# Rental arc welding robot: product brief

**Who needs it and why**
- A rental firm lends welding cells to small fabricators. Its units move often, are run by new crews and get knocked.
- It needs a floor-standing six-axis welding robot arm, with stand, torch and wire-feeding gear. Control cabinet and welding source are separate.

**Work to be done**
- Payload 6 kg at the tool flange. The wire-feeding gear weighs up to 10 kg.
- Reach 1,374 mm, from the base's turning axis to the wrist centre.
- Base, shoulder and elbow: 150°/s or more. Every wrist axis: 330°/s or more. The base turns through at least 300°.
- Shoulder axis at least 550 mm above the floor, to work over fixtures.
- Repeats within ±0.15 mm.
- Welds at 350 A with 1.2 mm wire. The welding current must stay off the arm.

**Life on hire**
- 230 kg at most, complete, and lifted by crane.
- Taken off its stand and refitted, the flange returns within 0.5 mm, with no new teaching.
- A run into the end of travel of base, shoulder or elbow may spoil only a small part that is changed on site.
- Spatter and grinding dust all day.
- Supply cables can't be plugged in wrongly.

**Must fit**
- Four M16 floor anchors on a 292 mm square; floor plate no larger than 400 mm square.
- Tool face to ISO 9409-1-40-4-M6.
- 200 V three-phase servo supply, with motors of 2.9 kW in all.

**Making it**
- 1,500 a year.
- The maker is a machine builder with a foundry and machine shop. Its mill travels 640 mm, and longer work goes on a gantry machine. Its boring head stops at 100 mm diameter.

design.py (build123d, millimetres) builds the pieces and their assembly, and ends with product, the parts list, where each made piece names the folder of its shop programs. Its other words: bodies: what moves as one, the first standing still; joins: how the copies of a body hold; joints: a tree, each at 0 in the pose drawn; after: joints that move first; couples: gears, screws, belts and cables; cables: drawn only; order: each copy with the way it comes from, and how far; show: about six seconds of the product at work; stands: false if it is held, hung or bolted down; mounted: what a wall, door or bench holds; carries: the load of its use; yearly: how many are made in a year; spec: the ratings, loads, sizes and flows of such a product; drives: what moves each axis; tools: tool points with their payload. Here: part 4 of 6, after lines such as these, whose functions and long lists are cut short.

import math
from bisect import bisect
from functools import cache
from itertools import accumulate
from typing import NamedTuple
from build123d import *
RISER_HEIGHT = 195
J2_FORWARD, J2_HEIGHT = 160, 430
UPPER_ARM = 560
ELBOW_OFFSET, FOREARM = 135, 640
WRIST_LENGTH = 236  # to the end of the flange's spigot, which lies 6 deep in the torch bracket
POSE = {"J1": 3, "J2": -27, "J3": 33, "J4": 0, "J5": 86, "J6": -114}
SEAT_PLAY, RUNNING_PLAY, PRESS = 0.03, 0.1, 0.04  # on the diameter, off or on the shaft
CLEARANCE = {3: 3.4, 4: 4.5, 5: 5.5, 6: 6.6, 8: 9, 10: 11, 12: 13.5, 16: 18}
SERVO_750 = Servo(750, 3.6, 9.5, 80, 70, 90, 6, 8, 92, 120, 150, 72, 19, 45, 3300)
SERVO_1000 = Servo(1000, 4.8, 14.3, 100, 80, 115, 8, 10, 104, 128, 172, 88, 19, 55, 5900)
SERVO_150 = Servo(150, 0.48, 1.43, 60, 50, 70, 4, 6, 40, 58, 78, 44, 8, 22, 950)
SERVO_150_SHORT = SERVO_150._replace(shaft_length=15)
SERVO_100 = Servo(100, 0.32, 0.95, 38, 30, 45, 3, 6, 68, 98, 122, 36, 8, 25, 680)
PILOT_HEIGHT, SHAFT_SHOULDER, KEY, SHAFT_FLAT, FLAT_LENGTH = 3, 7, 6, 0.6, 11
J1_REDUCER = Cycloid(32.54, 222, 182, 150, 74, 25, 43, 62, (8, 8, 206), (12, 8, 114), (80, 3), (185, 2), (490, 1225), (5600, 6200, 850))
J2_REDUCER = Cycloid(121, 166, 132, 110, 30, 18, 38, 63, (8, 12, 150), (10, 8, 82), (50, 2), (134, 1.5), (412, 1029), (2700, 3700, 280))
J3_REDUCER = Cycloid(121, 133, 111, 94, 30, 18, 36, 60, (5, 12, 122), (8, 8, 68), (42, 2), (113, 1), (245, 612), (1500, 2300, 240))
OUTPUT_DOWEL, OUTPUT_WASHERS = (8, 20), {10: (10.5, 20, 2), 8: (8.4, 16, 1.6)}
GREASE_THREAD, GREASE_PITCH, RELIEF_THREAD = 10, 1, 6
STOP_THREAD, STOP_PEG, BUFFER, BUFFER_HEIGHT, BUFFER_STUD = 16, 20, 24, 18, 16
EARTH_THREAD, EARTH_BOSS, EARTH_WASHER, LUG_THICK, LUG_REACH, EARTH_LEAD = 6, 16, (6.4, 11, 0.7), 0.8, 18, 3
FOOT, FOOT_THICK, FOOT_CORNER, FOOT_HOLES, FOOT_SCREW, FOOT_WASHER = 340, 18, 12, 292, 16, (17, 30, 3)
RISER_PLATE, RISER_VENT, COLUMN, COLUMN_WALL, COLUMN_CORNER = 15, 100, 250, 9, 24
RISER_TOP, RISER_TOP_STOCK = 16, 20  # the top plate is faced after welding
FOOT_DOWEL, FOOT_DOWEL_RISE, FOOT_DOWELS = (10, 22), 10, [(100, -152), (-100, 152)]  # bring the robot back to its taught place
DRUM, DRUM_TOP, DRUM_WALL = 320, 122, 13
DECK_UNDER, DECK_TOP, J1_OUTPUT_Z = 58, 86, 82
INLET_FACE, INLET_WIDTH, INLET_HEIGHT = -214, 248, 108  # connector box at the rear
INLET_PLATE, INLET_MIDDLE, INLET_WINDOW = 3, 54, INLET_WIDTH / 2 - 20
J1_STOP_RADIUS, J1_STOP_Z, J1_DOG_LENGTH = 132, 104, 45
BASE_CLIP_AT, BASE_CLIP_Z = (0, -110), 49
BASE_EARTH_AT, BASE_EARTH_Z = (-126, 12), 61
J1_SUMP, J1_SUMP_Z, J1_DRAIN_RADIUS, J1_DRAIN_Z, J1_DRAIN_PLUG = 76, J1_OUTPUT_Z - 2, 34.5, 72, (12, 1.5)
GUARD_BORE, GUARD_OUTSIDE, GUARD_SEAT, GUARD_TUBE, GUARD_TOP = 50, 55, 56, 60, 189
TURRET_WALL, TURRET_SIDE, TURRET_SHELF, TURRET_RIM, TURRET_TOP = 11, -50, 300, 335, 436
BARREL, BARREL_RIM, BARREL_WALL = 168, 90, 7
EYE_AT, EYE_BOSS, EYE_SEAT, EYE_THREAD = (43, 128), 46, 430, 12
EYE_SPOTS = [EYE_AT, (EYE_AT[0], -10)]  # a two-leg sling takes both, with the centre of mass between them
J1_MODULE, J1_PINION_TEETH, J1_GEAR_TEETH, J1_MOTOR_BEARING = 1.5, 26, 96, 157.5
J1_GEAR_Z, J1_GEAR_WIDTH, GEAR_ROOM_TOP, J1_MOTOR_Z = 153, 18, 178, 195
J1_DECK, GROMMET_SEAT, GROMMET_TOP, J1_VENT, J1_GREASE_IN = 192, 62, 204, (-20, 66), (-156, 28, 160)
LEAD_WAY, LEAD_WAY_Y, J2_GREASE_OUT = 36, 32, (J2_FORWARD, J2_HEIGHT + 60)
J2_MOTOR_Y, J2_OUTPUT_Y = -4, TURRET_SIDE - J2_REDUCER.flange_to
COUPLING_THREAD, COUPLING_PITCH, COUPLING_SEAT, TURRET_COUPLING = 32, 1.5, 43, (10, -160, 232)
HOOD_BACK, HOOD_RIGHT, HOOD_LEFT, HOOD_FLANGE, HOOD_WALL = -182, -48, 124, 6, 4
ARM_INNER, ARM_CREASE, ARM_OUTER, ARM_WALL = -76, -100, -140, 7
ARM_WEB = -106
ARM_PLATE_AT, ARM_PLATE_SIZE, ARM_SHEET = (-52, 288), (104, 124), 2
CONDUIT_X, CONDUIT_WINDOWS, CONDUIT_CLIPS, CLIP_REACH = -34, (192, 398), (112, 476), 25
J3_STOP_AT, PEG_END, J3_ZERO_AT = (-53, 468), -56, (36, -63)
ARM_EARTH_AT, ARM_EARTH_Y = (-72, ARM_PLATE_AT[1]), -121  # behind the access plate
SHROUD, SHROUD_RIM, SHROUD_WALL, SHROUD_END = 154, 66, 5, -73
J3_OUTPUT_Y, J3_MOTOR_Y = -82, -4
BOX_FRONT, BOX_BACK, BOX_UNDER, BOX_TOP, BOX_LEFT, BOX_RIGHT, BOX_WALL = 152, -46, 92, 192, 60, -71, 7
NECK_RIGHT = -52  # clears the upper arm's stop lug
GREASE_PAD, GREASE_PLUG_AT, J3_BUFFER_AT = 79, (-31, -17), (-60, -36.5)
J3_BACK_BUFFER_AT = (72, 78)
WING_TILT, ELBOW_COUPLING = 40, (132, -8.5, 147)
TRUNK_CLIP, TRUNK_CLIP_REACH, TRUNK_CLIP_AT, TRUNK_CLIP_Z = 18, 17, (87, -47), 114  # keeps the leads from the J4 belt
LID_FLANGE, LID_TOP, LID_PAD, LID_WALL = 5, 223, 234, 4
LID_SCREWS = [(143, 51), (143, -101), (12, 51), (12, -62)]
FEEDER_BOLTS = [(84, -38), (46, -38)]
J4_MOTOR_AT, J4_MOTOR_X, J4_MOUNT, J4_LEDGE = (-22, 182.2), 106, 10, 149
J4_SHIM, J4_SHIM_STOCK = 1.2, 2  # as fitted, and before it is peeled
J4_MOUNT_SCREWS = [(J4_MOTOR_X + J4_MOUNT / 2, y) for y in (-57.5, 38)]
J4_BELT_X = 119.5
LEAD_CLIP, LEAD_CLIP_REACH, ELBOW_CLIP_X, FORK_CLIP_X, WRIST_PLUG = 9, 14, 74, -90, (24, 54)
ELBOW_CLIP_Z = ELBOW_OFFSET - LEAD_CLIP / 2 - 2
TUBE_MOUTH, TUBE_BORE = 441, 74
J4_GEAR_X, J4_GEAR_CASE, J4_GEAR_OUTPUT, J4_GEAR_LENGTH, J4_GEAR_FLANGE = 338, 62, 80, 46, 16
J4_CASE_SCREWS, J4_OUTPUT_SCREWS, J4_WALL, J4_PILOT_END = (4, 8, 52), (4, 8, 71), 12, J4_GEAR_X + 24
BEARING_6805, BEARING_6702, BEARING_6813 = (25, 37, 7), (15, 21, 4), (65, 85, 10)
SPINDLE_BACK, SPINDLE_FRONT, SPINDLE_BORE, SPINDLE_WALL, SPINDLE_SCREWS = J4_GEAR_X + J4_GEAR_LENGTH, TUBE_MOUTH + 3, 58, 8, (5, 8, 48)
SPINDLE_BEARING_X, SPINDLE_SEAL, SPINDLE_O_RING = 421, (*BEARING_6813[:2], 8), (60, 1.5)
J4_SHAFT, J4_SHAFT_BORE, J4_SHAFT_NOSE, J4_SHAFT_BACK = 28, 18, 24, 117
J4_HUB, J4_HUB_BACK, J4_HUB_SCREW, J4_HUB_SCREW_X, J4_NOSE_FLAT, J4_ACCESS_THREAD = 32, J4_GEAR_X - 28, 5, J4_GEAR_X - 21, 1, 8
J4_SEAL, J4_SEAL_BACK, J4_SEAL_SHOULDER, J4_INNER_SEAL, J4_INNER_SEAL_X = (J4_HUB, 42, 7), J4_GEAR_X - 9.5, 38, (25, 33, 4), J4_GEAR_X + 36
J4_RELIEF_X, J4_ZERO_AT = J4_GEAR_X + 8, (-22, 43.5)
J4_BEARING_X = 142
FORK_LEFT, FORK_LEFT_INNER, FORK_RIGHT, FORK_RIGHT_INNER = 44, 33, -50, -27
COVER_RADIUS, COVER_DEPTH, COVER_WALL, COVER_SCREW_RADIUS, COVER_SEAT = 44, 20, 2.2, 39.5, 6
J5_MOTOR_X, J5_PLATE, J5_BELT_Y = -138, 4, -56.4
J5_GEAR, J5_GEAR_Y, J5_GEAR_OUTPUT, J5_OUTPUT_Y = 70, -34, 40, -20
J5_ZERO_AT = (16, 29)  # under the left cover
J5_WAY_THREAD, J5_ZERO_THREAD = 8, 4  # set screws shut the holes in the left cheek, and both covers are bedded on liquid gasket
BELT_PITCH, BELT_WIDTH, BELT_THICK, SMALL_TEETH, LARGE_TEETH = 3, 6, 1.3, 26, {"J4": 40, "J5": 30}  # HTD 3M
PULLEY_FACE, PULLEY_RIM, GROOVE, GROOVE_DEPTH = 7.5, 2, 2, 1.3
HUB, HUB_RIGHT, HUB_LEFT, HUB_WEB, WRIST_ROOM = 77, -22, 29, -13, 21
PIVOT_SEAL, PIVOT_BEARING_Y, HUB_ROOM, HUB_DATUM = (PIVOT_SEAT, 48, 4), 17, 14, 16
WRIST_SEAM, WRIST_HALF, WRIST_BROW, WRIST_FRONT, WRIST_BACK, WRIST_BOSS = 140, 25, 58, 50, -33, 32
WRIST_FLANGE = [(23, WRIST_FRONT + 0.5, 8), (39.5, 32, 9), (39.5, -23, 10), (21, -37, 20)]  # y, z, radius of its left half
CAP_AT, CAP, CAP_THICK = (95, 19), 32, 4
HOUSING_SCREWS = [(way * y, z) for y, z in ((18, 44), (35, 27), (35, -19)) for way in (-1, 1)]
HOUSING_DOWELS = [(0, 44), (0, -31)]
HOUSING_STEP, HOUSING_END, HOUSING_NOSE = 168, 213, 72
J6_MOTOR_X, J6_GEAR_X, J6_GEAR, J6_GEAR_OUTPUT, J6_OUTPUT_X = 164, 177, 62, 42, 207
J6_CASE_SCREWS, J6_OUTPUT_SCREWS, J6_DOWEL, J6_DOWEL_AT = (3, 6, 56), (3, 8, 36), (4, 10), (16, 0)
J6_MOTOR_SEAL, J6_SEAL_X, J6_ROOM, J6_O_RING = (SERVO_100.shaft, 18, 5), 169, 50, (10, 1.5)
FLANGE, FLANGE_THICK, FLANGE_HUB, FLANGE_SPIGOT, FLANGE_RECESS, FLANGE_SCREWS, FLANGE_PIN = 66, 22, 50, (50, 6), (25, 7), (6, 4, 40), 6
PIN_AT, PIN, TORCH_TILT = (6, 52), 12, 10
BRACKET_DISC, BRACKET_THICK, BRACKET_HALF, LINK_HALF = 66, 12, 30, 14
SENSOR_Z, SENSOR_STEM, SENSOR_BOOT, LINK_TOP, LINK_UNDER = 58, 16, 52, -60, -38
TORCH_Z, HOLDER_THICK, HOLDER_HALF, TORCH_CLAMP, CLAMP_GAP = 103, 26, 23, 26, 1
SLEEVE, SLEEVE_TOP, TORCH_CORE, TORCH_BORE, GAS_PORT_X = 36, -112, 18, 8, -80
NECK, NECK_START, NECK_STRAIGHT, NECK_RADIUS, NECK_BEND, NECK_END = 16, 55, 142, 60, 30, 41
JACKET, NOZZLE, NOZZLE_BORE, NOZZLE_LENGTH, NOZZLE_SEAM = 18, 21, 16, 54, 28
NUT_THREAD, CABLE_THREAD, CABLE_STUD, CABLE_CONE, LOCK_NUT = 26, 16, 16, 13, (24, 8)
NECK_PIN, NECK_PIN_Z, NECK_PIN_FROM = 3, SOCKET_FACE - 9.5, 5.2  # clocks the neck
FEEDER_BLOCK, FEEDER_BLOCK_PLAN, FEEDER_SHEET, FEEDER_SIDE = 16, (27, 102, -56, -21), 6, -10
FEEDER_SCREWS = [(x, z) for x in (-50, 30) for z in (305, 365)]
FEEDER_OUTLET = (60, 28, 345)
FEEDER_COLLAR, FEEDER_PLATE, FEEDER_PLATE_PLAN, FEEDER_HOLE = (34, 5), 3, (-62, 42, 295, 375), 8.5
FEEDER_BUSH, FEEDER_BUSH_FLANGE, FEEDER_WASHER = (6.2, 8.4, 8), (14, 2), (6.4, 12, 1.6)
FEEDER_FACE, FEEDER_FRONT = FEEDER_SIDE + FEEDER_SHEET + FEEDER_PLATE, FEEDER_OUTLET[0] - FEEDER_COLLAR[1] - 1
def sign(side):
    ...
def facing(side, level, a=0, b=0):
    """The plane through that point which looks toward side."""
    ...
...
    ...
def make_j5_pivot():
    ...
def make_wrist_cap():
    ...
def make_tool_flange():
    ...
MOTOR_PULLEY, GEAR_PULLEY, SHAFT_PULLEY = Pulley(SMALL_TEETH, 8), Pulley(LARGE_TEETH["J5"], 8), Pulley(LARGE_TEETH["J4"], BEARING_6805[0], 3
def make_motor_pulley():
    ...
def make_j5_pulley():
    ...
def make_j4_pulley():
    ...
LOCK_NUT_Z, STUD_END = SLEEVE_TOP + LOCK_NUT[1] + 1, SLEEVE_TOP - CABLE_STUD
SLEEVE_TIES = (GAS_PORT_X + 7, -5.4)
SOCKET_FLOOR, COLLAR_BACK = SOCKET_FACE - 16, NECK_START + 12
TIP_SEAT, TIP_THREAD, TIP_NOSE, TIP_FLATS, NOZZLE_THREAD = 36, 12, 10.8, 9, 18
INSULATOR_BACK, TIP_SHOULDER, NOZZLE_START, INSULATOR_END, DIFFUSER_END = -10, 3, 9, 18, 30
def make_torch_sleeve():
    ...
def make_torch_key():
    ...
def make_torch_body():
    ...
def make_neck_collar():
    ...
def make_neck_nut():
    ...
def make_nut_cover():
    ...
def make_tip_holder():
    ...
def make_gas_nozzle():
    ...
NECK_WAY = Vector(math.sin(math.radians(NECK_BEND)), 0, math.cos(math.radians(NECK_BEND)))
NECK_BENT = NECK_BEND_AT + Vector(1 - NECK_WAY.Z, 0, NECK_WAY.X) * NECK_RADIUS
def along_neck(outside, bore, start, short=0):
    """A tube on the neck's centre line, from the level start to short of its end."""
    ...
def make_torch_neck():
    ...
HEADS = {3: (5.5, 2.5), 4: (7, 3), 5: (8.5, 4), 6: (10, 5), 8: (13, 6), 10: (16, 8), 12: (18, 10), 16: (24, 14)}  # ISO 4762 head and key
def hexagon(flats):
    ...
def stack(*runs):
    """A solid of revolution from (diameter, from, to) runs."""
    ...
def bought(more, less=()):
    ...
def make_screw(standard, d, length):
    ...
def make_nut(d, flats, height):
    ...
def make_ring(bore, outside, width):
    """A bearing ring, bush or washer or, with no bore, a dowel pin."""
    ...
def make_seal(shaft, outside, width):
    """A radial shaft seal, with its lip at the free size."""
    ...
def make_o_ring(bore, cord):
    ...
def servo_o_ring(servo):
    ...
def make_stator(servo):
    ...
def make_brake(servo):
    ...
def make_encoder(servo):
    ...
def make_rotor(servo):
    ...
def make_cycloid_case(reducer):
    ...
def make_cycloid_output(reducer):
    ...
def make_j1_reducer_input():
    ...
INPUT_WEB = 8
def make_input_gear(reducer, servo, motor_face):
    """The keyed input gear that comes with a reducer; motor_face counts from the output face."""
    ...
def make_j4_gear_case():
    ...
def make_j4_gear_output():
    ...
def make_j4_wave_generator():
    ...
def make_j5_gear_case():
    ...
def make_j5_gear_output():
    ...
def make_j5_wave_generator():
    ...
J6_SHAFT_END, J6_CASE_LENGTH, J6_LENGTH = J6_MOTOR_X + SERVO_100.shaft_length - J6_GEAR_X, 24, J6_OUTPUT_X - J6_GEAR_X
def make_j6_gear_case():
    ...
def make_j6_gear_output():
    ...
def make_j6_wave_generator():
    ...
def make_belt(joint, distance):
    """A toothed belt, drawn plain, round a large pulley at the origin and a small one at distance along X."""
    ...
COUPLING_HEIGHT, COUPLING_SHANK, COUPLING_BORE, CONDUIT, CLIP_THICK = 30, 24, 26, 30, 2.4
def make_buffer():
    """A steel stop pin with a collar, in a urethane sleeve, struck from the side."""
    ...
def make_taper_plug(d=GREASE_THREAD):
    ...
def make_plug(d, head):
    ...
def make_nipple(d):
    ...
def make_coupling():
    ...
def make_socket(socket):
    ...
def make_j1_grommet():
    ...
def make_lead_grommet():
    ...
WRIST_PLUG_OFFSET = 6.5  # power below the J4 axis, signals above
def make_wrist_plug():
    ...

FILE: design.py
@cache
def make_lug():
    """A crimped ring lug, with its barrel toward +X."""
    barrel = (0, EARTH_LEAD / 2 + LUG_THICK)
    tongue = [rod("Z", EARTH_WASHER[1], 0, LUG_THICK), prism("Z", box(0, LUG_REACH - 4, -2, 2), 0, LUG_THICK + 0.2) - rod("Z", EARTH_WASHER[1], LUG_THICK, 2)]
    return bought([*tongue, rod("X", EARTH_LEAD + 1.4, LUG_REACH - 8, LUG_REACH, barrel)], [rod("Z", EARTH_WASHER[0], 0, 2), rod("X", EARTH_LEAD, LUG_REACH - 8, LUG_REACH, barrel)])


def make_gas_inlet():
    return bought([stack((12, -14, 0), (9, 0, 24)), prism("Z", hexagon(17), 0, 6)], [rod("Z", 4, -14, 24)])


@cache
def make_eye_bolt():
    eye = Solid.make_torus(21, 6, Plane((0, 0, 27.5), z_dir=(1, 0, 0)))
    return bought([stack((EYE_THREAD, -20.5, 0), (30, 0, 8)), eye])


def make_lamp():
    return bought([Solid.revolve(half_section([(0, -9), (LAMP_THREAD, -9), (LAMP_THREAD, 0), (26, 0), (24, 2, 3), (0, 2)]), 360, Axis.Z)])


@cache
def make_clip(d, reach, screw):
    """A P-clip: its screw hole at the origin, its loop along Y and reach toward -X."""
    at, half = (-reach, d / 2 + 2), screw + 1
    return bought([rod("Y", d + 4, -half, half, at), prism("Z", box(-reach, half, -half, half), 0, CLIP_THICK)], [rod("Y", d + 1, -8, 8, at), rod("Z", CLEARANCE[screw], 0, 3)])


def spindle_balls(more=0):
    return Pos(0, 0, BEARING_6813[2] / 2) * Solid.make_torus(sum(BEARING_6813[:2]) / 4, (5.5 + more) / 2)


def make_spindle_bearing_inner():
    bore, _, width = BEARING_6813
    return bought([rod("Z", bore + 6.5, 0, width), spindle_balls()], [rod("Z", bore, 0, width)])


def make_spindle_bearing_outer():
    _, outside, width = BEARING_6813
    return bought([rod("Z", outside, 0, width)], [rod("Z", outside - 6.5, 0, width), spindle_balls(RUNNING_PLAY)])


def make_sensor():
    """The collision sensor's sprung seat and stem, which open a limit switch when the torch is struck."""
    top = -LINK_TOP - 1
    screw_head = [rod("Z", 12, top - 3, top) - rod("Z", HEADS[5][0], top - 3, top), prism("Z", hexagon(HEADS[5][1]), top - 2.5, top)]
    return bought([stack((SENSOR_BOOT - 4, 0, 18), (34, 18, 29), (SENSOR_STEM, 29, top))], [[rod("Z", 5, 0, 10, c[:2]) for c in square(26)], *screw_head])


def make_sensor_boot():
    profile = [(SENSOR_BOOT - 4, 5), (SENSOR_BOOT, 5), (SENSOR_BOOT, 36, 15), (SENSOR_STEM, 36), (SENSOR_STEM, 34), (SENSOR_BOOT - 4, 34, 13)]
    return bought([Solid.revolve(half_section(profile), 360, Axis.Z)])


def make_sensor_band():
    rim = SENSOR_BOOT / 2
    tab = [Rot(0, 0, -54) * part for part in (prism("Y", box(-8, 8, 5, 18, 2), rim - 3, rim + 2), rod("Y", 6, rim + 2, rim + 4, (0, 11), 4))]  # with its screw's head
    return bought([rod("Z", SENSOR_BOOT + 1.6, 6, 13), prism("Z", box(6, 17, rim - 6, rim + 5, 1), 5, 14), *tab], [rod("Z", SENSOR_BOOT - 0.6, 0, 20)])


@cache
def make_sleeve_tie():
    return bought([rod("Z", SLEEVE + 2, 0, 4.8), prism("Z", box(-4, 4, SLEEVE / 2 - 1, SLEEVE / 2 + 5, 1), -0.5, 5.3)], [rod("Z", SLEEVE, -1, 6)])


def make_neck_jacket():
    return along_neck(JACKET, NECK, COLLAR_BACK, -INSULATOR_BACK)


def insulator_core():
    return stack((JACKET + 0.5, INSULATOR_BACK, TIP_SHOULDER + 2), (NOZZLE_THREAD - 2.5, TIP_SHOULDER + 2, INSULATOR_END))


def make_nozzle_insulator():
    return bought([insulator_core()], [stack((NECK + 0.1, INSULATOR_BACK, TIP_SHOULDER), (TIP_THREAD, TIP_SHOULDER, INSULATOR_END))])


def make_insulator_shell():
    return bought([stack((NOZZLE - 0.5, INSULATOR_BACK + 1.5, NOZZLE_START), (NOZZLE_THREAD, NOZZLE_START, INSULATOR_END - 1.5))], [insulator_core()])


def make_gas_diffuser():
    """Shields the tip holder's gas outlets from spatter, and spreads the gas by eight flutes. The nozzle's shoulder holds it."""
    room = stack((14.8, INSULATOR_END, DIFFUSER_END - 4), (TIP_NOSE + RUNNING_PLAY, DIFFUSER_END - 4, DIFFUSER_END))
    return bought([rod("Z", NOZZLE_THREAD - 1.1, INSULATOR_END, DIFFUSER_END)], [room, [rod("Z", 3, DIFFUSER_END - 5, DIFFUSER_END, at) for at in ring(11.8, 8)]])


GAS_ELBOW_REACH, GAS_ELBOW_RISE = 32, 16

def make_gas_elbow():
    body = [stack((6, -4.5, 0), (10, 0, GAS_ELBOW_REACH + 6)), rod("X", 12, -6, GAS_ELBOW_RISE, (0, GAS_ELBOW_REACH))]
    return bought(body, [rod("Z", 3, -5, GAS_ELBOW_REACH), rod("X", 3, 0, GAS_ELBOW_RISE, (0, GAS_ELBOW_REACH))])


CABLE_END_LENGTH, CABLE_PLUG = 98, (34, 0, 100)


def stud_cone(start, end):
    """The 90 degree cone on which the cable seats, between two depths in the stud's mouth."""
    return rod("Z", CABLE_CONE - 2 * start, CABLE_STUD - start, CABLE_STUD - end, d_end=CABLE_CONE - 2 * end)


@cache
def make_cable_nut():
    with BuildPart() as nut:
        extrude(outline("Z", 0, hexagon(LOCK_NUT[0])), 24, dir=(0, 0, 1))
        add(rod("Z", CABLE_THREAD, 0, CABLE_STUD + 1), mode=Mode.SUBTRACT)
        add(stud_cone(-1, 2))
        Hole(TORCH_BORE / 2)
    return nut.part


@cache
def make_cable_guard():
    """The insulating grip that is moulded on the cable's nut."""
    return bought([rod("Z", 33, 0, 24) & prism("Z", box(-15, 15, -20, 20), 0, 24)], [prism("Z", hexagon(LOCK_NUT[0]), 0, 24)])


@cache
def make_cable_boot():
    """The red boot of the torch cable, with the pocket where the gas hose and the sensor lead branch off."""
    sleeve = Solid.revolve(half_section([(0, 24), (40, 24, 3), (40, 70), (36, CABLE_END_LENGTH, 2), (0, CABLE_END_LENGTH)]), 360, Axis.Z)
    pocket = prism("Y", [(0, 26), (22, 26, 3), (46, 38, 4), (46, 74, 3), (22, 74, 4), (10, 90), (0, 90)], -16, 16)
    return bought([sleeve, pocket], [rod("Z", TORCH_BORE, 0, CABLE_END_LENGTH)])


@cache
def make_cable_plug():
    return bought([rod("Z", 15, 74, CABLE_PLUG[2], CABLE_PLUG[:2], 11)])


FEEDER_BACK, FEEDER_PORTS = -110, [(y, 308) for y in (7, 28, 49)]  # feeder lead, sensor lead, gas
FEEDER_BAR_Z, FEEDER_BAR_X = 312, 36


def feeder_bar(d, more=0):
    """From the socket of the welding source's 350 A cable to the torch cable's stud; with more, the room for its insulation."""
    x, y, z = FEEDER_OUTLET
    return [rod("X", d + 2 * more, FEEDER_BACK - 20 + 2 * (not more), FEEDER_BAR_X, (y, FEEDER_BAR_Z)), prism("Z", square(d + 2 + 2 * more, 2, (FEEDER_BAR_X, y)), FEEDER_BAR_Z - d / 2 - 1 - more, z + d / 2 + 1 + more), rod("X", d + 2 * more, FEEDER_BAR_X, FEEDER_FRONT if more else x + CABLE_STUD, (y, z))]


def feeder_lining():
    """Round the bar, and round the wire from its inlet on."""
    return [*feeder_bar(CABLE_THREAD, 3), rod("X", 18, FEEDER_BACK - 26, FEEDER_BAR_X, FEEDER_OUTLET[1:])]


def feeder_wire_way():
    return rod("X", 3, FEEDER_BACK - 26, FEEDER_OUTLET[0] + CABLE_STUD, FEEDER_OUTLET[1:])


def make_feeder():
    x, y, z = FEEDER_OUTLET
    body = [
        prism("Y", [(FEEDER_BACK, 292, 10), (FEEDER_FRONT, 292, 10), (FEEDER_FRONT, 385, 10), (-20, 400, 20), (FEEDER_BACK, 385, 10)], FEEDER_FACE, 60),
        rod("Y", 84, 60, 112, (-50, 342)),  # motor
        rod("Y", 54, 112, 130, (-50, 342)),  # its encoder
        *(rod("X", 20, FEEDER_FRONT - 4, x + 14, at) for at in FEEDER_PORTS),
        *(rod("Z", d, 380, top, (at, y)) for at in (20, -45) for d, top in ((10, 420), (22, 404))),  # pressure screws of the rolls
    ]
    return bought(body, [*feeder_lining(), [rod("Y", 6, FEEDER_FACE, FEEDER_FACE + 14, at) for at in FEEDER_SCREWS]])


def make_feeder_liner():
    collar = rod("X", FEEDER_COLLAR[0], FEEDER_FRONT, FEEDER_FRONT + FEEDER_COLLAR[1], FEEDER_OUTLET[1:])
    mouth = rod("X", CABLE_THREAD - 3, FEEDER_BACK - 20, FEEDER_BACK, (FEEDER_OUTLET[1], FEEDER_BAR_Z))
    return bought([*feeder_lining(), collar], [*feeder_bar(CABLE_THREAD), feeder_wire_way(), mouth])


def make_feeder_stud():
    return bought(feeder_bar(CABLE_THREAD), [feeder_wire_way(), facing("+X", *FEEDER_OUTLET).location * stud_cone(0, 3)])


@cache
def make_feeder_bush():
    (bore, outside, length), (flange, thick) = FEEDER_BUSH, FEEDER_BUSH_FLANGE
    return bought([stack((outside, -length, 0), (flange, 0, thick))], [rod("Z", bore, -length, thick)])


def make_contact_tip():
    return bought([stack((6, -8, 0), (8, 0, 20)), rod("Z", 8, 20, 26, d_end=4)], [rod("Z", 1.4, -8, 26)])


BASE = Pos(0, 0, RISER_HEIGHT) * Rot(0, 0, -90)
TURRET = BASE * Rot(0, 0, POSE["J1"])
ARM = TURRET * Pos(J2_FORWARD, 0, J2_HEIGHT) * Rot(0, POSE["J2"], 0)
ELBOW = ARM * Pos(0, 0, UPPER_ARM) * Rot(0, POSE["J3"], 0)
TUBE = ELBOW * Pos(0, 0, ELBOW_OFFSET)
FORK = TUBE * Pos(FOREARM, 0, 0) * Rot(POSE["J4"], 0, 0)
WRIST = FORK * Rot(0, POSE["J5"], 0)
TOOL = WRIST * Pos(WRIST_LENGTH, 0, 0) * Rot(POSE["J6"], 0, 0)
LINK = TOOL * Pos(PIN_AT[0], 0, PIN_AT[1]) * Rot(0, TORCH_TILT, 0)


def on(frame, side, level, at=(0, 0), turn=0):
    """The place in a link from which a piece's own Z looks toward side."""
    return frame * facing(side, level, *at).location * Rot(0, 0, turn)


def each(frame, side, level, spots):
    return [on(frame, side, level, at) for at in spots]


J1_GEAR = on(TURRET, "+Z", J1_OUTPUT_Z)
J1_MOTOR = on(TURRET, "+Z", J1_MOTOR_Z, J1_MOTOR_AT, -90)
J1_ROTOR = on(TURRET, "+Z", J1_MOTOR_Z, J1_MOTOR_AT, J1_MOTOR_BEARING + 180 + 180 / J1_PINION_TEETH)  # a gap faces the centre gear
J1_PINION = J1_ROTOR * Pos(0, 0, -SERVO_750.shaft_length)
J2_GEAR, J2_MOTOR = on(TURRET, "+Y", J2_OUTPUT_Y, J2_AT), on(TURRET, "+Y", J2_MOTOR_Y, J2_AT)
J3_GEAR, J3_MOTOR = on(ELBOW, "+Y", J3_OUTPUT_Y, turn=180), on(ELBOW, "+Y", J3_MOTOR_Y, turn=180)
J4_GEAR, J4_INPUT = on(TUBE, "+X", J4_GEAR_X), on(TUBE, "+X", 0, turn=90)
J4_MOTOR = on(ELBOW, "-X", J4_MOTOR_X, J4_MOTOR_AT)
J4_BELT_EDGE, J5_BELT_EDGE = J4_BELT_X - (PULLEY_FACE - BELT_WIDTH) / 2, J5_BELT_Y - PULLEY_FACE
J4_SMALL, J4_LARGE = on(ELBOW, "+X", J4_BELT_EDGE, J4_MOTOR_AT), on(TUBE, "-X", J4_BELT_EDGE + PULLEY_FACE, turn=-90)
J4_CENTRES = complex(*J4_MOTOR_AT) - complex(*J4_AT)
J5_GEAR_AT, J5_MOTOR = on(FORK, "+Y", J5_GEAR_Y), on(FORK, "+Y", FORK_RIGHT, (J5_MOTOR_X, 0))
J5_SMALL, J5_LARGE = on(FORK, "-Y", J5_BELT_Y, (J5_MOTOR_X, 0)), on(FORK, "+Y", J5_BELT_EDGE)
J6_GEAR_AT, J6_MOTOR = on(WRIST, "+X", J6_GEAR_X), on(WRIST, "-X", J6_MOTOR_X)
PLATE_FACE = INLET_FACE - INLET_PLATE
SENSOR = on(LINK, "-X", 0, (0, SENSOR_Z))
TORCH = on(LINK, "+X", 0, (0, TORCH_Z), -90)
TIP = TORCH * Pos(NECK_BENT + NECK_WAY * NECK_END) * Rot(0, NECK_BEND, 0)
GAS_ELBOW = on(TORCH, "+X", TORCH_CORE / 2, (0, GAS_PORT_X), -90)
CABLE_ENDS = [on(TORCH, "-Z", SLEEVE_TOP), on(ELBOW, "+X", FEEDER_OUTLET[0], FEEDER_OUTLET[1:], 90)]
CYCLOIDS = {"J1": J1_REDUCER, "J2": J2_REDUCER, "J3": J3_REDUCER}
O_RINGS = {**{f"{joint} reducer": unit.o_ring for joint, unit in CYCLOIDS.items()}, **{f"{joint} case": unit.case_o_ring for joint, unit in CYCLOIDS.items()}, "J1 motor": servo_o_ring(SERVO_750), "J2 motor": servo_o_ring(SERVO_1000), "J3 motor": servo_o_ring(SERVO_750), "J4 output": SPINDLE_O_RING, "J6 flange": J6_O_RING}
SEALS = {"J1": (GUARD_OUTSIDE, 72, 8), "J2": (30, 47, 7), "J3": (30, 47, 7), "J4": J4_SEAL, "J4 inner": J4_INNER_SEAL, "J4 spindle": SPINDLE_SEAL, "J5": (J5_GEAR_OUTPUT, 52, 5), "J5 pivot": PIVOT_SEAL, "J6": (FLANGE_HUB, J6_GEAR, 5), "J6 motor": J6_MOTOR_SEAL}
INNER_RING, OUTER_RING = (BEARING_6805[0], 28.8, BEARING_6805[2]), (29.4, *BEARING_6805[1:])
GUARD_INNER_RING, GUARD_OUTER_RING = (BEARING_6702[0], 17.4, BEARING_6702[2]), (18.2, *BEARING_6702[1:])
J2_WASHER, J3_WASHER = (OUTPUT_WASHERS[unit.output_screws[0]] for unit in (J2_REDUCER, J3_REDUCER))

BASE_CLIP = on(BASE, "-Z", BASE_CLIP_Z, BASE_CLIP_AT, 90)
BASE_LUG = on(BASE, "-Z", BASE_EARTH_Z - EARTH_WASHER[2], BASE_EARTH_AT, -120)
ARM_LUG = on(ARM, "+Y", ARM_EARTH_Y + EARTH_WASHER[2], ARM_EARTH_AT, -90)
ELBOW_CLIP, FORK_CLIP = on(ELBOW, "+Z", ELBOW_CLIP_Z, ELBOW_CLIP_AT, 90), on(FORK, "+Y", FORK_LEFT, FORK_CLIP_AT, 90)
ELBOW_TRUNK_CLIP = on(ELBOW, "+Z", TRUNK_CLIP_Z, TRUNK_CLIP_AT, -90)
TURRET_GLAND, ELBOW_GLAND = on(TURRET, "-Y", TURRET_COUPLING[1], TURRET_COUPLING[::2]), on(ELBOW * Rot(WING_TILT, 0, 0), "-Y", ELBOW_COUPLING[1], ELBOW_COUPLING[::2])


class Screws(NamedTuple):
    """Cap screws are class 12.9. Screws that clamp metal go in with thread locker, plugs and nipples with thread sealant. A relief screw is out while grease goes in."""

    body: str
    d: int
    length: int
    places: list
    standard: str = "ISO4762"


def set_screw(body, pulley, place, length=6):
    return Screws(body, pulley.screw, length, [on(place, "+X", pulley.bore / 2 - SHAFT_FLAT + length, (0, pulley.screw_z))], "ISO4026")


def shaft_screw(body, motor, servo):
    return Screws(body, 6, 20, [on(motor, "-Z", -servo.shaft_length - INPUT_WEB)])


def motor_screws(body, motor, servo, length):
    return Screws(body, servo.screw, length, each(motor, "+Z", servo.flange, servo_holes(servo)))


SCREWS = {
    "Foot screw": Screws("base", FOOT_SCREW, 35, each(BASE, "-Z", -RISER_TOP - FOOT_WASHER[2], FOOT_SPOTS)),
    "Earth screw": Screws("base", 5, 12, [on(BASE, "-X", PLATE_FACE, EARTH_SPOT)]),
    "Base earth screw": Screws("base", EARTH_THREAD, 12, [BASE_LUG * Pos(0, 0, LUG_THICK)]),
    "Base clip screw": Screws("base", 6, 12, [BASE_CLIP * Pos(0, 0, CLIP_THICK)]),
    "Connector plate screw": Screws("base", 5, 10, each(BASE, "-X", PLATE_FACE, INLET_SCREWS)),
    "Base socket screw": Screws("base", MOTOR_SOCKET.screw, 8, each(BASE, "-X", PLATE_FACE - SOCKET_FLANGE, MOTOR_SOCKET.spots)),
    "Signal socket screw": Screws("base", SIGNAL_SOCKET.screw, 8, each(BASE, "-X", PLATE_FACE - SOCKET_FLANGE, SIGNAL_SOCKET.spots)),
    "Board screw": Screws("base", 3, 6, each(BASE, "+X", PLATE_FACE + BOARD_LIFT + BOARD_THICK, STANDOFF_SPOTS)),
    "J1 output screw": Screws("base", 12, 45, each(BASE, "-Z", DECK_UNDER, J1_OUTPUT_SPOTS)),
    "J1 case screw": Screws("turret", 8, 35, each(J1_GEAR, "-Z", J1_REDUCER.flange_from, J1_CASE_SPOTS)),
    "J1 gear screw": Screws("j1 input", 5, 25, each(TURRET, "+Z", J1_GEAR_Z + J1_GEAR_WIDTH, GEAR_SPOTS)),
    "J1 pinion screw": Screws("j1 rotor", 5, 6, [on(J1_PINION, "+Y", SERVO_750.shaft / 2 + 6, (0, PINION_SCREW_Z))], "ISO4026"),
    "J1 motor screw": motor_screws("turret", J1_MOTOR, SERVO_750, 16),
    "Hood screw": Screws("turret", 5, 12, each(TURRET, "+Z", TURRET_RIM + HOOD_FLANGE, HOOD_SCREWS)),
    "J2 case screw": Screws("turret", 8, 35, each(TURRET, "-Y", J2_OUTPUT_Y + J2_REDUCER.flange_from, J2_CASE_SPOTS)),
    "J2 motor screw": motor_screws("turret", J2_MOTOR, SERVO_1000, 20),
    "J2 shaft screw": shaft_screw("j2 rotor", J2_MOTOR, SERVO_1000),
    "J2 output screw": Screws("arm", 10, 40, each(ARM, "-Y", ARM_WEB - J2_WASHER[2], J2_OUTPUT_SPOTS)),
    "J3 output screw": Screws("arm", 8, 40, each(ARM, "-Y", ARM_WEB - J3_WASHER[2], J3_OUTPUT_SPOTS)),
    "Access plate screw": Screws("arm", 4, 8, each(ARM, "+Y", ARM_INNER + ARM_SHEET, ARM_PLATE_SCREWS), "ISO7380"),
    "Arm cap screw": Screws("arm", 4, 10, each(ARM, "-Y", ARM_OUTER - ARM_SHEET, J2_CAP_SCREWS + J3_CAP_SCREWS), "ISO7380"),
    "Clip screw": Screws("arm", 6, 12, each(ARM, "-Y", ARM_OUTER - CLIP_THICK, CLIP_SCREWS)),
    "Arm earth screw": Screws("arm", EARTH_THREAD, 12, [ARM_LUG * Pos(0, 0, LUG_THICK)]),
    "J3 case screw": Screws("elbow", 5, 30, each(ELBOW, "-Y", J3_OUTPUT_Y + J3_REDUCER.flange_from, J3_CASE_SPOTS)),
    "J3 motor screw": motor_screws("elbow", J3_MOTOR, SERVO_750, 16),
    "J3 shaft screw": shaft_screw("j3 rotor", J3_MOTOR, SERVO_750),
    "Forearm screw": Screws("elbow", 10, 30, each(TUBE, "+X", TUBE_SEAT, TUBE_SPOTS)),  # tightened to 50 N m, as head and thread bear on aluminium
    "J4 case screw": Screws("elbow", 4, 20, each(TUBE, "-X", J4_GEAR_X - J4_WALL, J4_CASE_SPOTS)),
    "J4 relief screw": Screws("elbow", RELIEF_THREAD, 6, [on(TUBE, "-Z", TUBE_UNDER - 0.5, (J4_RELIEF_X, 0))], "ISO4026"),
    "J4 hub screw": Screws("j4 input", J4_HUB_SCREW, 5, [on(TUBE, "-Z", -J4_HUB / 2, (J4_HUB_SCREW_X, 0))], "ISO4026"),
    "J4 access screw": Screws("elbow", J4_ACCESS_THREAD, 6, [on(TUBE, "-Z", TUBE_UNDER + 0.3, (J4_HUB_SCREW_X, 0))], "ISO4026"),
    "J4 motor screw": motor_screws("elbow", J4_MOTOR, SERVO_150, 16),
    "J4 mount screw": Screws("elbow", 5, 25, each(ELBOW, "+Z", MOUNT_EAR - 0.5, J4_MOUNT_SCREWS)),
    "Elbow clip screw": Screws("elbow", 4, 10, [clip * Pos(0, 0, CLIP_THICK) for clip in (ELBOW_CLIP, ELBOW_TRUNK_CLIP)]),
    "J4 motor pulley screw": set_screw("j4 rotor", MOTOR_PULLEY, J4_SMALL),
    "J4 pulley screw": set_screw("j4 input", SHAFT_PULLEY, J4_LARGE),
    "Lid screw": Screws("elbow", 4, 12, each(ELBOW, "+Z", BOX_TOP + LID_FLANGE, LID_SCREWS)),
    "Feeder bracket screw": Screws("elbow", 8, 35, each(ELBOW, "+Z", FEEDER_FOOT_Z + FEEDER_SHEET, FEEDER_BOLTS)),
    "Feeder screw": Screws("elbow", 6, 25, each(ELBOW, "-Y", FEEDER_SIDE - FEEDER_BUSH_FLANGE[1] - FEEDER_WASHER[2], FEEDER_SCREWS)),
    "J4 output screw": Screws("fork", 4, 25, each(FORK, "-X", SPINDLE_BACK - J4_GEAR_FLANGE - FOREARM, J4_OUTPUT_SPOTS)),
    "Spindle screw": Screws("fork", SPINDLE_SCREWS[0], 20, each(FORK, "-X", SPINDLE_FLOOR - FOREARM, SPINDLE_SPOTS)),
    "J5 case screw": Screws("fork", 3, 12, each(FORK, "+Y", FORK_RIGHT_INNER - 1, J5_CASE_SPOTS)),
    "Cheek screw": Screws("fork", J5_WAY_THREAD, 8, each(FORK, "+Y", FORK_LEFT, J5_CASE_SPOTS), "ISO4026"),
    "Zero hole screw": Screws("fork", J5_ZERO_THREAD, 4, [on(FORK, "+Y", FORK_LEFT, J5_ZERO_AT)], "ISO4026"),
    "J5 motor screw": motor_screws("fork", J5_MOTOR, SERVO_150_SHORT, 10),
    "J5 plate screw": Screws("fork", 4, 12, each(FORK, "-Y", FORK_RIGHT - J5_PLATE, J5_PLATE_SCREWS)),
    "J5 motor pulley screw": set_screw("j5 rotor", MOTOR_PULLEY, J5_SMALL),
    "J5 pulley screw": set_screw("j5 input", GEAR_PULLEY, J5_LARGE, 8),
    "Fork clip screw": Screws("fork", 4, 8, [FORK_CLIP * Pos(0, 0, CLIP_THICK)]),
    "Pivot screw": Screws("fork", 3, 8, each(FORK, "+Y", FORK_LEFT + PIVOT_FLANGE, PIVOT_SPOTS)),
    "Fork cover screw": Screws("fork", 4, 12, each(FORK, "+Y", FORK_LEFT + COVER_SEAT, COVER_SCREWS) + each(FORK, "-Y", FORK_RIGHT - COVER_SEAT, COVER_SCREWS), "ISO7380"),  # with a nylon patch, put in dry
    "J5 output screw": Screws("wrist", 4, 16, each(WRIST, "+Y", HUB_WEB, J5_OUTPUT_SPOTS)),
    "J6 housing screw": Screws("wrist", 3, 30, each(WRIST, "+X", HOUSING_STEP - 5, HOUSING_SCREWS)),
    "J6 motor screw": motor_screws("wrist", J6_MOTOR, SERVO_100, 12),
    "J6 case screw": Screws("wrist", 3, 30, each(J6_GEAR_AT, "+Z", J6_CASE_LENGTH, J6_CASE_SPOTS)),
    "J6 relief screw": Screws("wrist", RELIEF_THREAD, 6, [on(WRIST, "-Z", WRIST_FLANGE[-1][1], J6_NIPPLE_AT)], "ISO4026"),
    "J6 shaft screw": Screws("j6 rotor", 3, 10, [on(J6_GEAR_AT, "+Z", J6_SHAFT_END + 4)]),
    "J6 output screw": Screws("tool", 3, 20, each(TOOL, "+X", FLANGE_SCREW_SEAT, J6_OUTPUT_SPOTS)),
    "Bracket screw": Screws("tool", 6, 16, each(TOOL, "+X", BRACKET_SCREW_SEAT, FLANGE_SPOTS)),
    "Bracket clamp screw": Screws("tool", 5, 20, each(TOOL, "+Z", BRACKET_TIP, BRACKET_CLAMPS)),
    "Link clamp screw": Screws("tool", 6, 25, [on(LINK, "+Z", SENSOR_Z + 12, LINK_CLAMP)]),
    "Holder screw": Screws("tool", 5, 25, each(LINK, "+X", HOLDER_THICK - 8, SENSOR_SPOTS)),
    "Holder cap screw": Screws("tool", 5, 30, each(LINK, "+Z", CLAMP_BACK, CAP_SCREWS)),
}


def screw(name):
    return make_screw(SCREWS[name].standard, SCREWS[name].d, SCREWS[name].length)


def o_ring(name, place):
    return place * Pos(0, 0, 0.4 * O_RINGS[name][1]) * make_o_ring(*O_RINGS[name])


def output_dowel(reducer, place):
    return place * Pos(*dowel_spot(reducer), -OUTPUT_DOWEL[1] / 2) * make_ring(0, *OUTPUT_DOWEL)


def case_o_ring(joint, place):
    return o_ring(f"{joint} case", place * Pos(0, 0, CYCLOIDS[joint].flange_to) * Rot(180, 0, 0))


if __name__ == "__main__":
    motor_pulley, fork_cover, wrist_cap = make_motor_pulley(), make_fork_cover(), make_wrist_cap()
    assembly = Compound(children=[
        BASE * Pos(0, 0, -RISER_HEIGHT) * make_riser_plate(),  # Riser plate-1
        BASE * Pos(0, 0, RISER_PLATE - RISER_HEIGHT) * make_riser_column(),  # Riser column-1
        BASE * Pos(0, 0, -RISER_TOP) * make_riser_top_plate(),  # Riser top plate-1

        *[place * make_ring(0, *FOOT_DOWEL) for place in each(BASE, "-Z", FOOT_DOWEL_RISE, FOOT_DOWELS)],  # Foot dowel
        BASE * make_base(),  # Base-1
        on(BASE, "+X", PLATE_FACE) * make_connector_plate(),  # Connector plate-1
        *[place * make_ring(*FOOT_WASHER) for place in each(BASE, "-Z", -RISER_TOP, FOOT_SPOTS)],  # Foot washer
        on(BASE, "+X", INLET_FACE, EARTH_SPOT) * make_nut(5, 8, 4.7),  # Earth nut-1
        BASE_CLIP * make_clip(CONDUIT, CLIP_REACH, 6),  # Base clip-1
        on(BASE, "-Z", BASE_EARTH_Z, BASE_EARTH_AT) * make_ring(*EARTH_WASHER),  # Base earth washer-1
        BASE_LUG * make_lug(),  # Base earth lug-1
        on(BASE, "-Y", 1.5 - DRUM / 2, (0, J1_DRAIN_Z)) * make_taper_plug(J1_DRAIN_PLUG[0]),  # Base grease plug-1
        on(BASE, "-X", PLATE_FACE, MOTOR_SOCKET.at) * make_socket(MOTOR_SOCKET),  # Base socket-1
        on(BASE, "-X", PLATE_FACE, SIGNAL_SOCKET.at) * make_socket(SIGNAL_SOCKET),  # Signal socket-1
        on(BASE, "-X", PLATE_FACE, GAS_SPOT) * make_gas_inlet(),  # Gas inlet-1
        on(BASE, "+X", INLET_FACE, GAS_SPOT) * make_nut(12, 18, 6),  # Gas inlet nut-1
        *[place * make_ring(3, STANDOFF, BOARD_LIFT) for place in each(BASE, "+X", PLATE_FACE, STANDOFF_SPOTS)],  # Standoff
        on(BASE, "+X", PLATE_FACE + BOARD_LIFT, BOARD_AT) * make_battery_board(),  # Battery board-1
        on(BASE, "+Z", J1_STOP_Z, (-J1_STOP_RADIUS, 0)) * make_buffer(),  # J1 buffer-1
        BASE * make_j1_guard_tube(),  # J1 guard tube-1
        on(BASE, "+Z", J1_OUTPUT_Z) * make_cycloid_output(J1_REDUCER),  # J1 reducer output-1
        o_ring("J1 reducer", J1_GEAR),  # J1 reducer O-ring-1
        output_dowel(J1_REDUCER, on(BASE, "+Z", J1_OUTPUT_Z)),  # J1 dowel-1
        TURRET * make_turret(),  # Turret-1
        on(TURRET, "+Z", J1_DOG_END, (J1_STOP_RADIUS, 0)) * make_ring(0, STOP_PEG + 0.02, J1_DOG_LENGTH),  # J1 stop dog-1
        J1_GEAR * make_cycloid_case(J1_REDUCER),  # J1 reducer case-1
        case_o_ring("J1", J1_GEAR),  # J1 case O-ring-1
        *[place * make_taper_plug() for place in (on(TURRET, "+Z", J1_DECK, J1_VENT), on(TURRET, "-X", J1_GREASE_IN[0], J1_GREASE_IN[1:]))],  # J1 grease plug
        TURRET * make_j1_grommet(),  # J1 grommet-1
        J1_GEAR * make_j1_reducer_input(),  # J1 reducer input-1
        on(TURRET, "+Z", J1_GEAR_Z) * make_j1_centre_gear(),  # J1 centre gear-1
        on(TURRET, "+Z", GEAR_ROOM_TOP) * make_seal(*SEALS["J1"]),  # J1 seal-1
        J1_MOTOR * make_stator(SERVO_750),  # J1 motor stator-1
        J1_MOTOR * make_brake(SERVO_750),  # J1 motor brake-1
        J1_MOTOR * make_encoder(SERVO_750),  # J1 motor encoder-1
        J1_ROTOR * make_rotor(SERVO_750),  # J1 motor rotor-1
        o_ring("J1 motor", J1_MOTOR),  # J1 motor O-ring-1
        J1_PINION * make_j1_pinion(),  # J1 pinion-1
        TURRET * make_turret_hood(),  # Turret hood-1
        *[place * make_eye_bolt() for place in each(TURRET, "+Z", EYE_SEAT, EYE_SPOTS)],  # Eye bolt
        TURRET_GLAND * make_coupling(),  # Turret gland-1
        *[place * make_buffer() for place in each(TURRET, "-Y", TURRET_SIDE, J2_BUFFER_SPOTS)],  # J2 buffer
        on(TURRET, "+Y", -23, J2_AT) * make_seal(*SEALS["J2"]),  # J2 seal-1
        J2_GEAR * make_cycloid_case(J2_REDUCER),  # J2 reducer case-1
        case_o_ring("J2", J2_GEAR),  # J2 case O-ring-1
        on(TURRET, "+Y", J2_MOTOR_Y, J2_GREASE_OUT) * make_plug(GREASE_THREAD, 14),  # J2 grease plug-1
        on(TURRET, "+Z", J2_HEIGHT - BARREL / 2 + 2, (J2_FORWARD, LEAD_WAY_Y)) * make_lead_grommet(),  # J2 grommet-1
        on(ARM, "+Y", J2_OUTPUT_Y) * make_cycloid_output(J2_REDUCER),  # J2 reducer output-1
        J2_GEAR * make_input_gear(J2_REDUCER, SERVO_1000, J2_MOTOR_Y - J2_OUTPUT_Y),  # J2 reducer input-1
        o_ring("J2 reducer", J2_GEAR),  # J2 reducer O-ring-1
        output_dowel(J2_REDUCER, on(ARM, "+Y", J2_OUTPUT_Y)),  # J2 dowel-1
        J2_MOTOR * make_stator(SERVO_1000),  # J2 motor stator-1
        J2_MOTOR * make_brake(SERVO_1000),  # J2 motor brake-1
        J2_MOTOR * make_encoder(SERVO_1000),  # J2 motor encoder-1
        J2_MOTOR * make_rotor(SERVO_1000),  # J2 motor rotor-1
        o_ring("J2 motor", J2_MOTOR),  # J2 motor O-ring-1
        ARM * make_upper_arm(),  # Upper arm-1
        *[place * make_ring(0, STOP_PEG + 0.02, PEG_LENGTH) for place in each(ARM, "-Y", PEG_END, PEG_SPOTS)],  # Stop peg
        *[place * make_ring(*J2_WASHER) for place in each(ARM, "-Y", ARM_WEB, J2_OUTPUT_SPOTS)],  # J2 washer
        *[place * make_ring(*J3_WASHER) for place in each(ARM, "-Y", ARM_WEB, J3_OUTPUT_SPOTS)],  # J3 washer
        on(ARM, "-Y", ARM_INNER + ARM_SHEET) * make_access_plate(),  # Access plate-1
        on(ARM, "+Y", ARM_EARTH_Y, ARM_EARTH_AT) * make_ring(*EARTH_WASHER),  # Arm earth washer-1
        ARM_LUG * make_lug(),  # Arm earth lug-1
        on(ARM, "-Y", ARM_OUTER) * make_j2_cap(),  # J2 cap-1
        on(ARM, "-Y", ARM_OUTER, J3_AT) * make_j3_cap(),  # J3 cap-1
        *[place * make_taper_plug() for place in each(ARM, "-Y", ARM_PORTS.floor, ARM_PORTS.spots)],  # Arm grease plug
        *[place * make_clip(CONDUIT, CLIP_REACH, 6) for place in each(ARM, "-Y", ARM_OUTER, CLIP_SCREWS)],  # Harness clip
        on(ARM, "+Y", J3_OUTPUT_Y, J3_AT) * make_cycloid_output(J3_REDUCER),  # J3 reducer output-1
        o_ring("J3 reducer", J3_GEAR),  # J3 reducer O-ring-1
        output_dowel(J3_REDUCER, on(ARM, "+Y", J3_OUTPUT_Y, J3_AT)),  # J3 dowel-1
        ELBOW * make_elbow_housing(),  # Elbow housing-1
        on(ELBOW, "+Y", -20) * make_seal(*SEALS["J3"]),  # J3 seal-1
        J3_GEAR * make_cycloid_case(J3_REDUCER),  # J3 reducer case-1
        case_o_ring("J3", J3_GEAR),  # J3 case O-ring-1
        on(ELBOW, "+Z", SHROUD / 2 - 7, (0, LEAD_WAY_Y), 180) * make_lead_grommet(),  # J3 grommet-1
        J3_GEAR * make_input_gear(J3_REDUCER, SERVO_750, J3_MOTOR_Y - J3_OUTPUT_Y),  # J3 reducer input-1
        J3_MOTOR * make_stator(SERVO_750),  # J3 motor stator-1
        J3_MOTOR * make_brake(SERVO_750),  # J3 motor brake-1
        J3_MOTOR * make_encoder(SERVO_750),  # J3 motor encoder-1
        J3_MOTOR * make_rotor(SERVO_750),  # J3 motor rotor-1
        o_ring("J3 motor", J3_MOTOR),  # J3 motor O-ring-1
        *[place * make_buffer() for place in (on(ELBOW, "+X", GREASE_PAD - 1, J3_BUFFER_AT), on(ELBOW, "-Y", NECK_RIGHT, J3_BACK_BUFFER_AT))],  # J3 buffer
        on(ELBOW, "+X", GREASE_PAD, GREASE_PLUG_AT) * make_plug(GREASE_THREAD, 14),  # Elbow grease plug-1
        on(ELBOW, "+X", BOX_FRONT, WING_PLUG_AT) * make_plug(12, 17),  # Inspection plug-1
        ELBOW_GLAND * make_coupling(),  # Elbow gland-1
        ELBOW * make_elbow_lid(),  # Elbow lid-1
        ELBOW * Plane(LAMP_AT, z_dir=LAMP_WAY).location * make_lamp(),  # Servo lamp-1
        on(ELBOW, "+Z", LID_PAD) * make_feeder_block(),  # Feeder block-1
        ELBOW * make_feeder_bracket(),  # Feeder bracket-1
        on(ELBOW, "-Y", FEEDER_FACE) * make_feeder_insulator(),  # Feeder insulator-1
        *[place * make_feeder_bush() for place in each(ELBOW, "-Y", FEEDER_SIDE, FEEDER_SCREWS)],  # Feeder bush
        *[place * make_ring(*FEEDER_WASHER) for place in each(ELBOW, "-Y", FEEDER_SIDE - FEEDER_BUSH_FLANGE[1], FEEDER_SCREWS)],  # Feeder washer
        ELBOW * make_feeder(),  # Wire feeder-1
        ELBOW * make_feeder_liner(),  # Feeder liner-1
        ELBOW * make_feeder_stud(),  # Feeder stud-1
        ELBOW_CLIP * make_clip(LEAD_CLIP, LEAD_CLIP_REACH, 4),  # Elbow clip-1
        ELBOW_TRUNK_CLIP * make_clip(TRUNK_CLIP, TRUNK_CLIP_REACH, 4),  # Trunk clip-1
        on(TUBE, "+X", 0, (0, -WRIST_PLUG_OFFSET)) * make_wrist_plug(),  # Wrist plug-1
        on(TUBE, "+X", 0, (0, WRIST_PLUG_OFFSET)) * make_wrist_plug(),  # Wrist signal plug-1
        *[place * make_ring(5, 10, J4_SHIM) for place in each(ELBOW, "+Z", J4_LEDGE, J4_MOUNT_SCREWS)],  # J4 shim
        ELBOW * make_j4_motor_mount(),  # J4 motor mount-1
        J4_MOTOR * make_stator(SERVO_150),  # J4 motor stator-1
        J4_MOTOR * make_brake(SERVO_150),  # J4 motor brake-1
        J4_MOTOR * make_encoder(SERVO_150),  # J4 motor encoder-1
        J4_MOTOR * make_rotor(SERVO_150),  # J4 motor rotor-1
        *[place * motor_pulley for place in (J4_SMALL, J5_SMALL)],  # Motor pulley
        J4_LARGE * make_j4_pulley(),  # J4 pulley-1
        on(TUBE, "+X", J4_BELT_X, turn=math.degrees(math.atan2(J4_CENTRES.imag, J4_CENTRES.real))) * make_belt("J4", abs(J4_CENTRES)),  # J4 belt-1
        on(TUBE, "+X", J4_BEARING_X) * make_ring(*OUTER_RING),  # J4 bearing outer-1
        on(TUBE, "+X", J4_BEARING_X) * make_ring(*INNER_RING),  # J4 bearing inner-1
        J4_INPUT * make_j4_shaft(),  # J4 shaft-1
        on(TUBE, "+X", J4_SHAFT_BACK) * make_ring(*GUARD_OUTER_RING),  # Guard bearing outer-1
        on(TUBE, "+X", J4_SHAFT_BACK) * make_ring(*GUARD_INNER_RING),  # Guard bearing inner-1
        TUBE * make_forearm_tube(),  # Forearm tube-1
        on(TUBE, "+X", NIPPLE_FACE, NIPPLE_AT) * make_nipple(5),  # J4 grease nipple-1
        on(TUBE, "+X", J4_SEAL_BACK) * make_seal(*SEALS["J4"]),  # J4 seal-1
        J4_GEAR * make_j4_gear_case(),  # J4 reducer case-1
        J4_INPUT * Pos(0, 0, J4_GEAR_X) * make_j4_wave_generator(),  # J4 reducer input-1
        on(FORK, "+X", J4_GEAR_X - FOREARM) * make_j4_gear_output(),  # J4 reducer output-1
        on(TUBE, "+X", J4_INNER_SEAL_X) * make_seal(*SEALS["J4 inner"]),  # J4 inner seal-1
        o_ring("J4 output", on(TUBE, "-X", SPINDLE_BACK)),  # J4 output O-ring-1
        on(FORK, "+X", -FOREARM) * make_j4_spindle(),  # J4 spindle-1
        on(TUBE, "+X", SPINDLE_BEARING_X) * make_spindle_bearing_outer(),  # Spindle bearing outer-1
        on(TUBE, "+X", SPINDLE_BEARING_X) * make_spindle_bearing_inner(),  # Spindle bearing inner-1
        on(TUBE, "-X", TUBE_MOUTH) * make_seal(*SEALS["J4 spindle"]),  # J4 spindle seal-1
        FORK * make_fork(),  # Fork-1
        on(FORK, "+X", -FOREARM) * make_j4_guard_tube(),  # J4 guard tube-1
        on(FORK, "-Y", FORK_RIGHT) * make_j5_motor_plate(),  # J5 motor plate-1
        J5_MOTOR * make_stator(SERVO_150_SHORT),  # J5 motor stator-1
        J5_MOTOR * make_brake(SERVO_150_SHORT),  # J5 motor brake-1
        J5_MOTOR * make_encoder(SERVO_150_SHORT),  # J5 motor encoder-1
        J5_MOTOR * make_rotor(SERVO_150_SHORT),  # J5 motor rotor-1
        J5_LARGE * make_j5_pulley(),  # J5 pulley-1
        on(FORK, "+Y", J5_BELT_EDGE + (PULLEY_FACE - BELT_WIDTH) / 2, turn=180) * make_belt("J5", -J5_MOTOR_X),  # J5 belt-1
        J5_GEAR_AT * make_seal(*SEALS["J5"]),  # J5 seal-1
        J5_GEAR_AT * make_j5_gear_case(),  # J5 reducer case-1
        J5_GEAR_AT * make_j5_wave_generator(),  # J5 reducer input-1
        on(WRIST, "+Y", J5_GEAR_Y) * make_j5_gear_output(),  # J5 reducer output-1
        on(FORK, "+Y", 0) * make_j5_pivot(),  # J5 pivot-1
        FORK_CLIP * make_clip(LEAD_CLIP, LEAD_CLIP_REACH, 4),  # Fork clip-1
        on(FORK, "+Y", PIVOT_BEARING_Y) * make_ring(*INNER_RING),  # J5 bearing inner-1
        on(FORK, "+Y", PIVOT_BEARING_Y) * make_ring(*OUTER_RING),  # J5 bearing outer-1
        on(WRIST, "-Y", HUB_LEFT) * make_seal(*SEALS["J5 pivot"]),  # J5 pivot seal-1
        *[on(FORK, side, level) * fork_cover for side, level in (("+Y", FORK_LEFT), ("-Y", FORK_RIGHT))],  # Fork cover
        WRIST * make_wrist_body(),  # Wrist body-1
        *[on(WRIST, side, sign(side) * (WRIST_BOSS - CAP_THICK), CAP_AT) * wrist_cap for side in ("+Y", "-Y")],  # Wrist cap
        *[place * make_ring(0, 4, 10) for place in each(WRIST, "+X", WRIST_SEAM - 5, HOUSING_DOWELS)],  # Housing dowel
        WRIST * make_j6_housing(),  # J6 housing-1
        on(WRIST, "+Z", WRIST_FRONT - 2, J6_NIPPLE_AT) * make_nipple(6),  # J6 grease nipple-1
        J6_MOTOR * make_stator(SERVO_100),  # J6 motor stator-1
        J6_MOTOR * make_brake(SERVO_100),  # J6 motor brake-1
        J6_MOTOR * make_encoder(SERVO_100),  # J6 motor encoder-1
        J6_MOTOR * make_rotor(SERVO_100),  # J6 motor rotor-1
        J6_GEAR_AT * make_j6_gear_case(),  # J6 reducer case-1
        J6_GEAR_AT * make_j6_wave_generator(),  # J6 reducer input-1
        on(TOOL, "+X", J6_GEAR_X - WRIST_LENGTH) * make_j6_gear_output(),  # J6 reducer output-1
        on(WRIST, "-X", HOUSING_END - 1) * make_seal(*SEALS["J6"]),  # J6 seal-1
        on(WRIST, "+X", J6_SEAL_X) * make_seal(*SEALS["J6 motor"]),  # J6 motor seal-1
        o_ring("J6 flange", on(TOOL, "-X", FLANGE_BACK)),  # J6 flange O-ring-1
        on(TOOL, "+X", FLANGE_BACK - J6_DOWEL[1] / 2, J6_DOWEL_AT) * make_ring(0, *J6_DOWEL),  # J6 dowel-1
        on(TOOL, "+X", 0) * make_tool_flange(),  # Tool flange-1
        on(TOOL, "+X", -7, FLANGE_PIN_AT) * make_ring(0, FLANGE_PIN, 14),  # Flange dowel-1
        TOOL * make_flange_bracket(),  # Flange bracket-1
        on(TOOL, "+Y", -BRACKET_HALF, PIN_AT) * make_ring(0, PIN, 2 * BRACKET_HALF),  # Link pin-1
        LINK * make_torch_link(),  # Torch link-1
        SENSOR * make_sensor(),  # Collision sensor-1
        SENSOR * make_sensor_boot(),  # Sensor boot-1
        SENSOR * Rot(0, 0, 90) * make_sensor_band(),  # Sensor band-1
        LINK * make_torch_holder(),  # Torch holder-1
        LINK * make_holder_cap(),  # Holder cap-1
        TORCH * make_torch_sleeve(),  # Torch sleeve-1
        TORCH * make_torch_body(),  # Torch body-1
        TORCH * make_torch_key(),  # Torch key-1
        on(TORCH, "-Z", LOCK_NUT_Z) * make_nut(CABLE_THREAD, *LOCK_NUT),  # Torch lock nut-1
        *[on(TORCH, "+Z", z, turn=180) * make_sleeve_tie() for z in SLEEVE_TIES],  # Sleeve tie
        on(TORCH, "+X", NECK_PIN_FROM, (0, NECK_PIN_Z)) * make_ring(0, NECK_PIN, 6),  # Neck pin-1
        GAS_ELBOW * make_gas_elbow(),  # Gas elbow-1
        TORCH * make_neck_collar(),  # Neck collar-1
        TORCH * make_neck_nut(),  # Neck nut-1
        TORCH * make_nut_cover(),  # Nut cover-1
        TORCH * make_torch_neck(),  # Torch neck-1
        TORCH * make_neck_jacket(),  # Neck jacket-1
        TIP * make_tip_holder(),  # Tip holder-1
        TIP * make_nozzle_insulator(),  # Nozzle insulator-1

        TIP * make_insulator_shell(),  # Insulator shell-1
        TIP * make_gas_diffuser(),  # Gas diffuser-1
        TIP * make_gas_nozzle(),  # Gas nozzle-1
        TIP * Pos(0, 0, TIP_SEAT) * make_contact_tip(),  # Contact tip-1
        *[place * make_cable_nut() for place in CABLE_ENDS],  # Cable nut
        *[place * make_cable_guard() for place in CABLE_ENDS],  # Cable guard
        *[place * make_cable_boot() for place in CABLE_ENDS],  # Cable boot
        *[place * make_cable_plug() for place in CABLE_ENDS],  # Cable plug
        *[place * screw("Foot screw") for place in SCREWS["Foot screw"].places],  # Foot screw
        *[place * screw("Earth screw") for place in SCREWS["Earth screw"].places],  # Earth screw
        *[place * screw("Base earth screw") for place in SCREWS["Base earth screw"].places],  # Base earth screw
        *[place * screw("Base clip screw") for place in SCREWS["Base clip screw"].places],  # Base clip screw
        *[place * screw("Connector plate screw") for place in SCREWS["Connector plate screw"].places],  # Connector plate screw
        *[place * screw("Base socket screw") for place in SCREWS["Base socket screw"].places],  # Base socket screw
        *[place * screw("Signal socket screw") for place in SCREWS["Signal socket screw"].places],  # Signal socket screw
        *[place * screw("Board screw") for place in SCREWS["Board screw"].places],  # Board screw
        *[place * screw("J1 output screw") for place in SCREWS["J1 output screw"].places],  # J1 output screw
        *[place * screw("J1 case screw") for place in SCREWS["J1 case screw"].places],  # J1 case screw
